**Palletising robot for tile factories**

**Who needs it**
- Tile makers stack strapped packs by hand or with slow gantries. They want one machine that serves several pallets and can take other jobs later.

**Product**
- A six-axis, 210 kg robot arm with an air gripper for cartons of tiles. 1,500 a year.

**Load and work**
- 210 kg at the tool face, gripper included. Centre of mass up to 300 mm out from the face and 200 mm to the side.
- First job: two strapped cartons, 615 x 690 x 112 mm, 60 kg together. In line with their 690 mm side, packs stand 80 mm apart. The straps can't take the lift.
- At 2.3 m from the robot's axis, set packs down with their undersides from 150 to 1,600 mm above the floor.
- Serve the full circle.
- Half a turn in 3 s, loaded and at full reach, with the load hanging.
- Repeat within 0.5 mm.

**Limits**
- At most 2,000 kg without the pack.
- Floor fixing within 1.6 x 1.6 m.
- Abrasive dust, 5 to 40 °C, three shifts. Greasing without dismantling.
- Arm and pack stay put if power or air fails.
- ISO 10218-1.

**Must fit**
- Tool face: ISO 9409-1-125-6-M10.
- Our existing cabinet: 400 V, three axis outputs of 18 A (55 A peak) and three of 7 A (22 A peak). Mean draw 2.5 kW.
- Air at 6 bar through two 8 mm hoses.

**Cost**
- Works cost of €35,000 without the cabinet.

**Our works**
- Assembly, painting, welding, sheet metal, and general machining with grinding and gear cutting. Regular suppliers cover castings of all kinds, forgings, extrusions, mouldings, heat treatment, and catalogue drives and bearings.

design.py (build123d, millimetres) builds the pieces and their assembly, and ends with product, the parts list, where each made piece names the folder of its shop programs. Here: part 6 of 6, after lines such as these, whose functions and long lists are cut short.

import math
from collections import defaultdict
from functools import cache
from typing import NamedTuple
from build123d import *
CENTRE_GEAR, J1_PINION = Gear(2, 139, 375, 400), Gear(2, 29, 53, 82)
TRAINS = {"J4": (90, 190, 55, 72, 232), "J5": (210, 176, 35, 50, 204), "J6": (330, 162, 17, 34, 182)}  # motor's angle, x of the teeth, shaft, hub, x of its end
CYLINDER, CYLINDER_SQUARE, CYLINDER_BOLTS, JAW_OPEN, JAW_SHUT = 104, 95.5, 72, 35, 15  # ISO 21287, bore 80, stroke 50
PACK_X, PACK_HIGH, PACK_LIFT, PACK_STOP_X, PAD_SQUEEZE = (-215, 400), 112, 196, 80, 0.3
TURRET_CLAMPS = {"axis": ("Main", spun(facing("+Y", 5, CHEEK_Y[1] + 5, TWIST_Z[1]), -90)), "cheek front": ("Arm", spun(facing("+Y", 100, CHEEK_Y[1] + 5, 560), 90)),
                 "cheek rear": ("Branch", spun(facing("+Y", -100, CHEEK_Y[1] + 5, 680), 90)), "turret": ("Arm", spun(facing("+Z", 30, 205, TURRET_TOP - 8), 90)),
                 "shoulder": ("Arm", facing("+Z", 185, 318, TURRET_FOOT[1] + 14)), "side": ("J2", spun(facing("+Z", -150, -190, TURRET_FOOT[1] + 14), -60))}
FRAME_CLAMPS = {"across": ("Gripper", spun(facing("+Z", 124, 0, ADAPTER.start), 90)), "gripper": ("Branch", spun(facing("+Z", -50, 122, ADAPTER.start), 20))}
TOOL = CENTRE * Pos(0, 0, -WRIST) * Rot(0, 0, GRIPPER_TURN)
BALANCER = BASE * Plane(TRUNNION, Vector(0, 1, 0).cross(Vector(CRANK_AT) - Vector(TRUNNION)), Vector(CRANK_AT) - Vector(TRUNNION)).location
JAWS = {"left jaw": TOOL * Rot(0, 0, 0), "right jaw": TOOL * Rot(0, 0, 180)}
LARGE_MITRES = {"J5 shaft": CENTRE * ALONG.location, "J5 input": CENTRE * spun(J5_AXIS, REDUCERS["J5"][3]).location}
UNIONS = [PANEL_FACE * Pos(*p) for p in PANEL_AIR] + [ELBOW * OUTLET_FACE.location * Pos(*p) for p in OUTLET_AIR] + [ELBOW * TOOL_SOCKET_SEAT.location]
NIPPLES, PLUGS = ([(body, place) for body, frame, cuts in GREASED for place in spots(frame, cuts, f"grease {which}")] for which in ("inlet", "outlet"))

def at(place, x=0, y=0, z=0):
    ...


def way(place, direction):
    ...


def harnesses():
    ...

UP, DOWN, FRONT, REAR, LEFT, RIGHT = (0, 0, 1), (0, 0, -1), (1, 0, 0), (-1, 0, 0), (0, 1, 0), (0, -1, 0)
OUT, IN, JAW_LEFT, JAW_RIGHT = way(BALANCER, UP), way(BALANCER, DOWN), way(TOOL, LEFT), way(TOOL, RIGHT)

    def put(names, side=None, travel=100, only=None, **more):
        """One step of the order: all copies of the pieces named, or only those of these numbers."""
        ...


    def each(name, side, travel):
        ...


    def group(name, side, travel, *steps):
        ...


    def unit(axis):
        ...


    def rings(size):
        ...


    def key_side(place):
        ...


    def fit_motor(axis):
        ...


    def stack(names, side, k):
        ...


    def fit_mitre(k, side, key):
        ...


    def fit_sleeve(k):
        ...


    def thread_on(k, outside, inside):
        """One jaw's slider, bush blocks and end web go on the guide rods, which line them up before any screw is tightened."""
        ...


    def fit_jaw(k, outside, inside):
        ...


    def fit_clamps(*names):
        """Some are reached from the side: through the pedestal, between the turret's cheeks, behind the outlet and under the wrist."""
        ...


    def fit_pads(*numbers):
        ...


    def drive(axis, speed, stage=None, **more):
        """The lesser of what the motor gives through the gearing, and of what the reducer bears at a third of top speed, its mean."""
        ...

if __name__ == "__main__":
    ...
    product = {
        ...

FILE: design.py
        "drives": [drive("J1", 95, CENTRE_GEAR.teeth / J1_PINION.teeth), drive("J2", 90, 1), drive("J3", 95, 1), drive("J4", 120), drive("J5", 120, **{"with": "J4"}),
                   drive("J6", 190, **{"with": "J5"}),  # and with J4
                   *[{"joint": jaw, "by": [f"Cylinder body-{k}", f"Cylinder rod-{k}"], "rated": 2820, "peak": 3010, "speed": 150} for k, jaw in enumerate(JAWS, 1)]],
        "tools": [{"on": "Tool flange-1", "at": TOOL.position, "payload_kg": 210}],  # gripper and pack are part of the 210 kg
        "harnesses": harnesses(),
        "order": [
            put("Floor plate"), put("Leg", UP), put("Side rail, Cross rail", UP, 520, [1, 2]), put("Side rail, Cross rail", UP, only=[3, 4]), put("Gusset", UP, 520), put("Top plate", UP), put("Anchor stud", UP), put("Anchor nut, Foot dowel, Foot diamond pin", UP),
            *group("J1", UP, 100, put(unit("J1")), put("Pipe O-ring, Hub dowel-1", DOWN), put("J1 O-ring", UP), *group("pipe", DOWN, 300, put("Cable pipe"), put("Pipe flange", DOWN)), put("Pipe screw", DOWN), put("Centre gear", UP), put("Centre gear screw", UP),
                   put(rings("6824"), UP), *group("turret", UP, 200, put("Turret"), put("Pipe seal", DOWN, 150)), put("J1 case screw", DOWN, 150),
                   *group("base", DOWN, 150, put("Base"), put("Port O-ring-1", UP), *group("dog", UP, 100, put("Stop dog"), put("Crush tube-1", LEFT), put("Crush tube-2", RIGHT)), put("Stop rod", LEFT, 330), put("Post screw", UP)),
                   put("J1 hub screw", DOWN, 300), put("Cable hanger", DOWN, 200), put("Hanger screw", DOWN, 200)),
            *each("Base screw", UP, 70), put("Pipe grommet", UP, 30), *fit_motor("J1"), put("Cover spacer", FRONT, 20, [1, 2]),
            *group("J1 cover", UP, 450, put("J1 motor cover"), put("J1 cover top", UP)), put("Cover screw", FRONT, 40, [1, 2]),
            *fit_pads(1, 2),
            *group("J2 reducer", LEFT, 200, put(unit("J2")), put("Hub dowel-2", LEFT), put("J2 O-ring", RIGHT, 200)), put("J2 case screw", LEFT), *group("lower arm", LEFT, 300, put("Lower arm"), put("Port O-ring", RIGHT, only=[2, 3])),
            put("J2 hub screw", LEFT), *fit_pads(3, 4), *fit_motor("J2"), put("Main draw bolt-2", LEFT, 300),
            put("Cover spacer", UP, 20, [3, 4]), *group("J2 cover", RIGHT, 300, put("J2 motor cover"), put("J2 cover end", RIGHT)), put("Cover screw", UP, 40, [3, 4]),
            *group("elbow", RIGHT, 200, put(unit("J3")), put("Hub dowel-3", LEFT), put("J3 O-ring", RIGHT, 250), put("Elbow housing", RIGHT, 300), put("J3 case screw", LEFT), put("Boss plug", FRONT)),
            put("J3 hub screw", LEFT), *fit_motor("J3"), put("Main draw bolt-3", LEFT, 300), put("Sealing cap", LEFT, 150), put("Hub cover, Head cover", LEFT), put("Arm cover screw", LEFT),
            *group("forearm", FRONT, 150, put("Forearm"), put("J4 shaft seal", REAR), put("Nose seal", FRONT), put(rings("6011"), REAR), put("Forearm O-ring", REAR),
                   *group("J4 shaft", FRONT, 850, put("J4 shaft"), put("J5 shaft seal", REAR), put("J5 needle bearing", REAR), put("J4 key-2", LEFT)),
                   *group("J5 shaft", FRONT, 900, put("J5 shaft"), put("J6 shaft seal", REAR), put("J6 steady bush", REAR)), put("J6 shaft", FRONT, 950),
                   put("J5 thrust bearing", REAR), put("J5 circlip-1", REAR), put("J6 thrust bearing-1", REAR), *[put(f"{axis} key-1", LEFT, 15) for axis in TRAINS], put("Bearing retainer", REAR), put("Retainer screw", REAR),
                   # The nose is still open, so each shaft stands on an anvil while its wheel is pressed on
                   put("J4 wheel", REAR), put("Set screw-1", LEFT), put("J5 wheel", REAR), put("J6 wheel", REAR), *stack("J6 circlip, J6 shim", REAR, 1), put(rings("6903"), REAR),
                   *group("J4 reducer", FRONT, 200, put(unit("J4")), put("J4 O-ring, Hub dowel-4", FRONT)), put("J4 case screw", FRONT),
                   *group("wrist body", FRONT, 100, put("Wrist body"),
                          *group("wrist shafts", REAR, 300, put("J5 wrist shaft"), put("J6 needle bearing-1", REAR), put("J6 wrist shaft", FRONT, 200), put("J6 needle bearing-2", FRONT),
                                 put(rings("6307"), FRONT, 180, [1]), put("Inner spacer, Bearing spacer-2", FRONT, 150), put(rings("6307"), FRONT, only=[2]), put("J5 circlip-2", FRONT),
                                 put("Large mitre shim-1", FRONT), put("J5 key-2", LEFT), put("Large mitre gear-1", FRONT), put("Set screw-2", LEFT),
                                 put("J6 thrust bearing-2", FRONT), *fit_mitre(1, FRONT, "J6 key-2"), put("Bell thrust bearing", REAR), *stack("J6 shim, J6 circlip", REAR, 2)),
                          put("Bearing spacer-1", REAR)),
                   *each("J4 hub screw", FRONT, 50)),
            *each("Forearm washer", FRONT, 60), *each("Forearm screw", FRONT, 60), *fit_motor("J4"), *fit_motor("J5"), *fit_motor("J6"),
            put("Tilt housing", DOWN, 250),
            *group("J5 reducer", RIGHT, 150, put(unit("J5")), put("Large mitre shim-2", LEFT), put("J5 key-3", key_side(LARGE_MITRES["J5 input"])), put("Large mitre gear-2", LEFT),
                   put("Set screw-3", key_side(LARGE_MITRES["J5 input"])), put("J5 O-ring, Hub dowel-5", LEFT)),
            # The second J5 bearing goes in while the reducer still floats in its two pilots; it lines the housing up, and only then are the screws tightened
            *fit_sleeve(1), put("Cheek seal", LEFT), put(rings("6812"), LEFT),
            put("J5 hub screw", RIGHT), put("J5 case screw", RIGHT), put("J5 cover O-ring", RIGHT), put("J5 cover", RIGHT), put("J5 cover screw", RIGHT),
            *fit_sleeve(2), put("Cheek gear", LEFT), put("Idler pin-1", LEFT),
            *group("idler", LEFT, 60, put("Idler gear"), put(rings("6202"), LEFT, only=[1])), put("End washer", LEFT, only=[5, 6, 7]), put("End screw", LEFT, only=[5, 6, 7]),
            put("Gear cover gasket", LEFT), put("Gear cover", LEFT), put("Gear cover screw", LEFT),
            *group("J6 reducer", DOWN, 100, put(unit("J6")), *fit_mitre(4, UP, "J6 key-7"), put("J6 O-ring, Hub dowel-6", UP)),
            put("J6 hub screw", DOWN), put("Flange O-ring, Flange dowel", DOWN), *group("tool flange", DOWN, 100, put("Tool flange"), put("Tool dowel", DOWN)), put("Flange screw", DOWN),
            put("Earth screw-3", LEFT), put("Cable stay", LEFT), put("Stay screw", LEFT), put("Hose loop", UP), put("Loop screw", path=[[0, 0, 20], [40, 0, 0], [0, 0, 80]]),
            *group("outlet", DOWN, 60, put("Outlet bracket"), put("Outlet apron", LEFT), put("User socket", RIGHT), put("User socket screw", RIGHT), put("Air union", RIGHT, only=[3, 4]), put("Lock nut", LEFT, only=[3, 4]),
                   put("Tool socket", way(UNIONS[4], UP)), put("Lock nut-5", way(UNIONS[4], DOWN), 30)), put("Outlet screw", DOWN),
            *group("panel", REAR, 200, put("Connector panel"), put("Tie bar", FRONT), put("Power socket, Signal socket, Battery box", REAR), put("Base socket screw, Earth screw-1", REAR), put("Earth screw-2", FRONT), put("Cell", REAR), put("Battery lid", REAR), put("Battery lid screw", REAR),
                   put("Air union", REAR, only=[1, 2]), put("Lock nut", FRONT, only=[1, 2])), put("Panel screw", REAR),
            *fit_clamps("base", *TURRET_CLAMPS, "arm foot", "arm head", "stay", "outlet"), put("Hood spacer", RIGHT), *group("hood", RIGHT, 450, put("Hood"), put("Lid nut", DOWN), put("Hood front", FRONT), put("Hood rear", REAR)), put("Hood screw", FRONT), put("Hood side screw", RIGHT),
            put("Hood lid", UP, 250), put("Lid screw", UP),
            # A press closes the balancer. It is pinned with the arm upright, where a jack in place of its cap holds the rod
            *group("balancer", way(BALANCER, REAR), 400, put("Balancer case"), put("Trunnion bush-1", RIGHT), put("Trunnion bush-2", LEFT),
                   *group("rod", OUT, 700, put("Balancer rod"), put("Spring plate", IN), put("Spring plate screw", IN)), put("Inner spring", OUT, 700), put("Outer spring", OUT, 700),
                   put("Balancer front plate", OUT, 200), put("Front plate screw", OUT), *group("guide", OUT, 400, put("Rod guide"), put("Rod bush-1", IN), put("Rod bush-2", OUT), put("Rod wiper", OUT)), put("Guide screw", OUT),
                   put("Eye stud", OUT), *group("eye", OUT, 60, put("Rod eye"), put(rings("2206"), LEFT), put("Eye spacer", RIGHT)), put("Balancer cap", IN), put("Cap screw", IN)),
            put("Right trunnion pin", RIGHT, 120), put("Trunnion screw", RIGHT, only=range(1, 5)), put("Left trunnion pin", LEFT), put("Trunnion screw", LEFT, only=range(5, 9)),
            put("Crank pin", LEFT), put("Crank pin washer", RIGHT, 20), put("Crank pin screw", RIGHT, 40),
            *[put(f"Grease {name}-{k}", way(place, UP), 20) for name, ports in (("nipple", NIPPLES), ("plug", PLUGS)) for k, (_, place) in enumerate(ports, 1)],
            *group("adapter", DOWN, 100, put("Gripper adapter"), put("Frame dowel, Frame diamond pin", DOWN)), put("Tool screw", DOWN, 150),
            *group("frame", DOWN, 100, put("Frame plate"), put("Valve block, Sensor box", UP), put("Valve screw, Sensor box screw", UP)), put("Adapter screw", DOWN),
            *group("guides", DOWN, 100, put("Guide rod"), put("Web-2", JAW_RIGHT, 300), put("Web-3", JAW_LEFT, 300), *thread_on(1, JAW_LEFT, JAW_RIGHT), *thread_on(2, JAW_RIGHT, JAW_LEFT)),
            *each("Web screw", UP, 40), *[put(name, side, only=ends) for side, ends in ((JAW_RIGHT, [1, 3]), (JAW_LEFT, [2, 4])) for name in ("Rod washer", "Guide rod screw")],
            *fit_jaw(1, JAW_LEFT, JAW_RIGHT), *fit_jaw(2, JAW_RIGHT, JAW_LEFT), *group("pinion block", DOWN, 250, put("Pinion block"), put("Idler pin-2", DOWN)), put("Pinion block screw", DOWN, 350),
            *group("jaw pinion", DOWN, 250, put("Jaw pinion"), put(rings("6202"), DOWN, only=[2])), *stack("End washer, End screw", DOWN, 8),
            *[put(name, DOWN, 350) for name in ("Rack washer", "Rack", "Rack screw", "Pack stop", "Pack stop screw")], *fit_clamps("loop", "wrist", *FRAME_CLAMPS),
            put("Tile pack", DOWN, 150),  # the open jaws come down over it and shut
        ],
        "show": [{"move": {"J2": -20, "J3": 10, "J5": 10}, "seconds": 1},
                 {"move": {"J1": 90, "J2": -10, "J3": 30, "J5": -20, "J6": 90}, "seconds": 1.5},
                 {"move": {"J2": 10, "J3": 45, "J5": -55}, "seconds": 1},
                 {"move": {"left jaw": JAW_OPEN}, "seconds": 0.3},
                 {"move": {"J2": 3, "J3": 46, "J5": -49, "pack": PACK_LIFT}, "seconds": 0.4},
                 {"move": {"J2": 10, "J3": 45, "J5": -55, "pack": 0}, "seconds": 0.4},
                 {"move": {"left jaw": 0}, "seconds": 0.3},
                 {"move": {"J1": 30, "J2": -60, "J3": 55, "J4": 30, "J5": -15, "J6": 30}, "seconds": 1.5},
                 {"move": {"J1": 0, "J2": 0, "J3": 0, "J4": 0, "J5": 0, "J6": 0}, "seconds": 1.2}],
        "spec": {"grams": 1710000, "volts": 400, "watts": 2500, "mates": [["Tool flange-1", "PCD 125"]],
                 "loads": [{"on": "Tool flange-1", "newtons": 2060, "way": DOWN, "at": TOOL.position}],
                 "flows": [{"of": "air", "bar": 6, "in": at(UNIONS[k], z=16), "out": at(UNIONS[k + 2], z=16), "bore": 5} for k in (0, 1)]},
    }
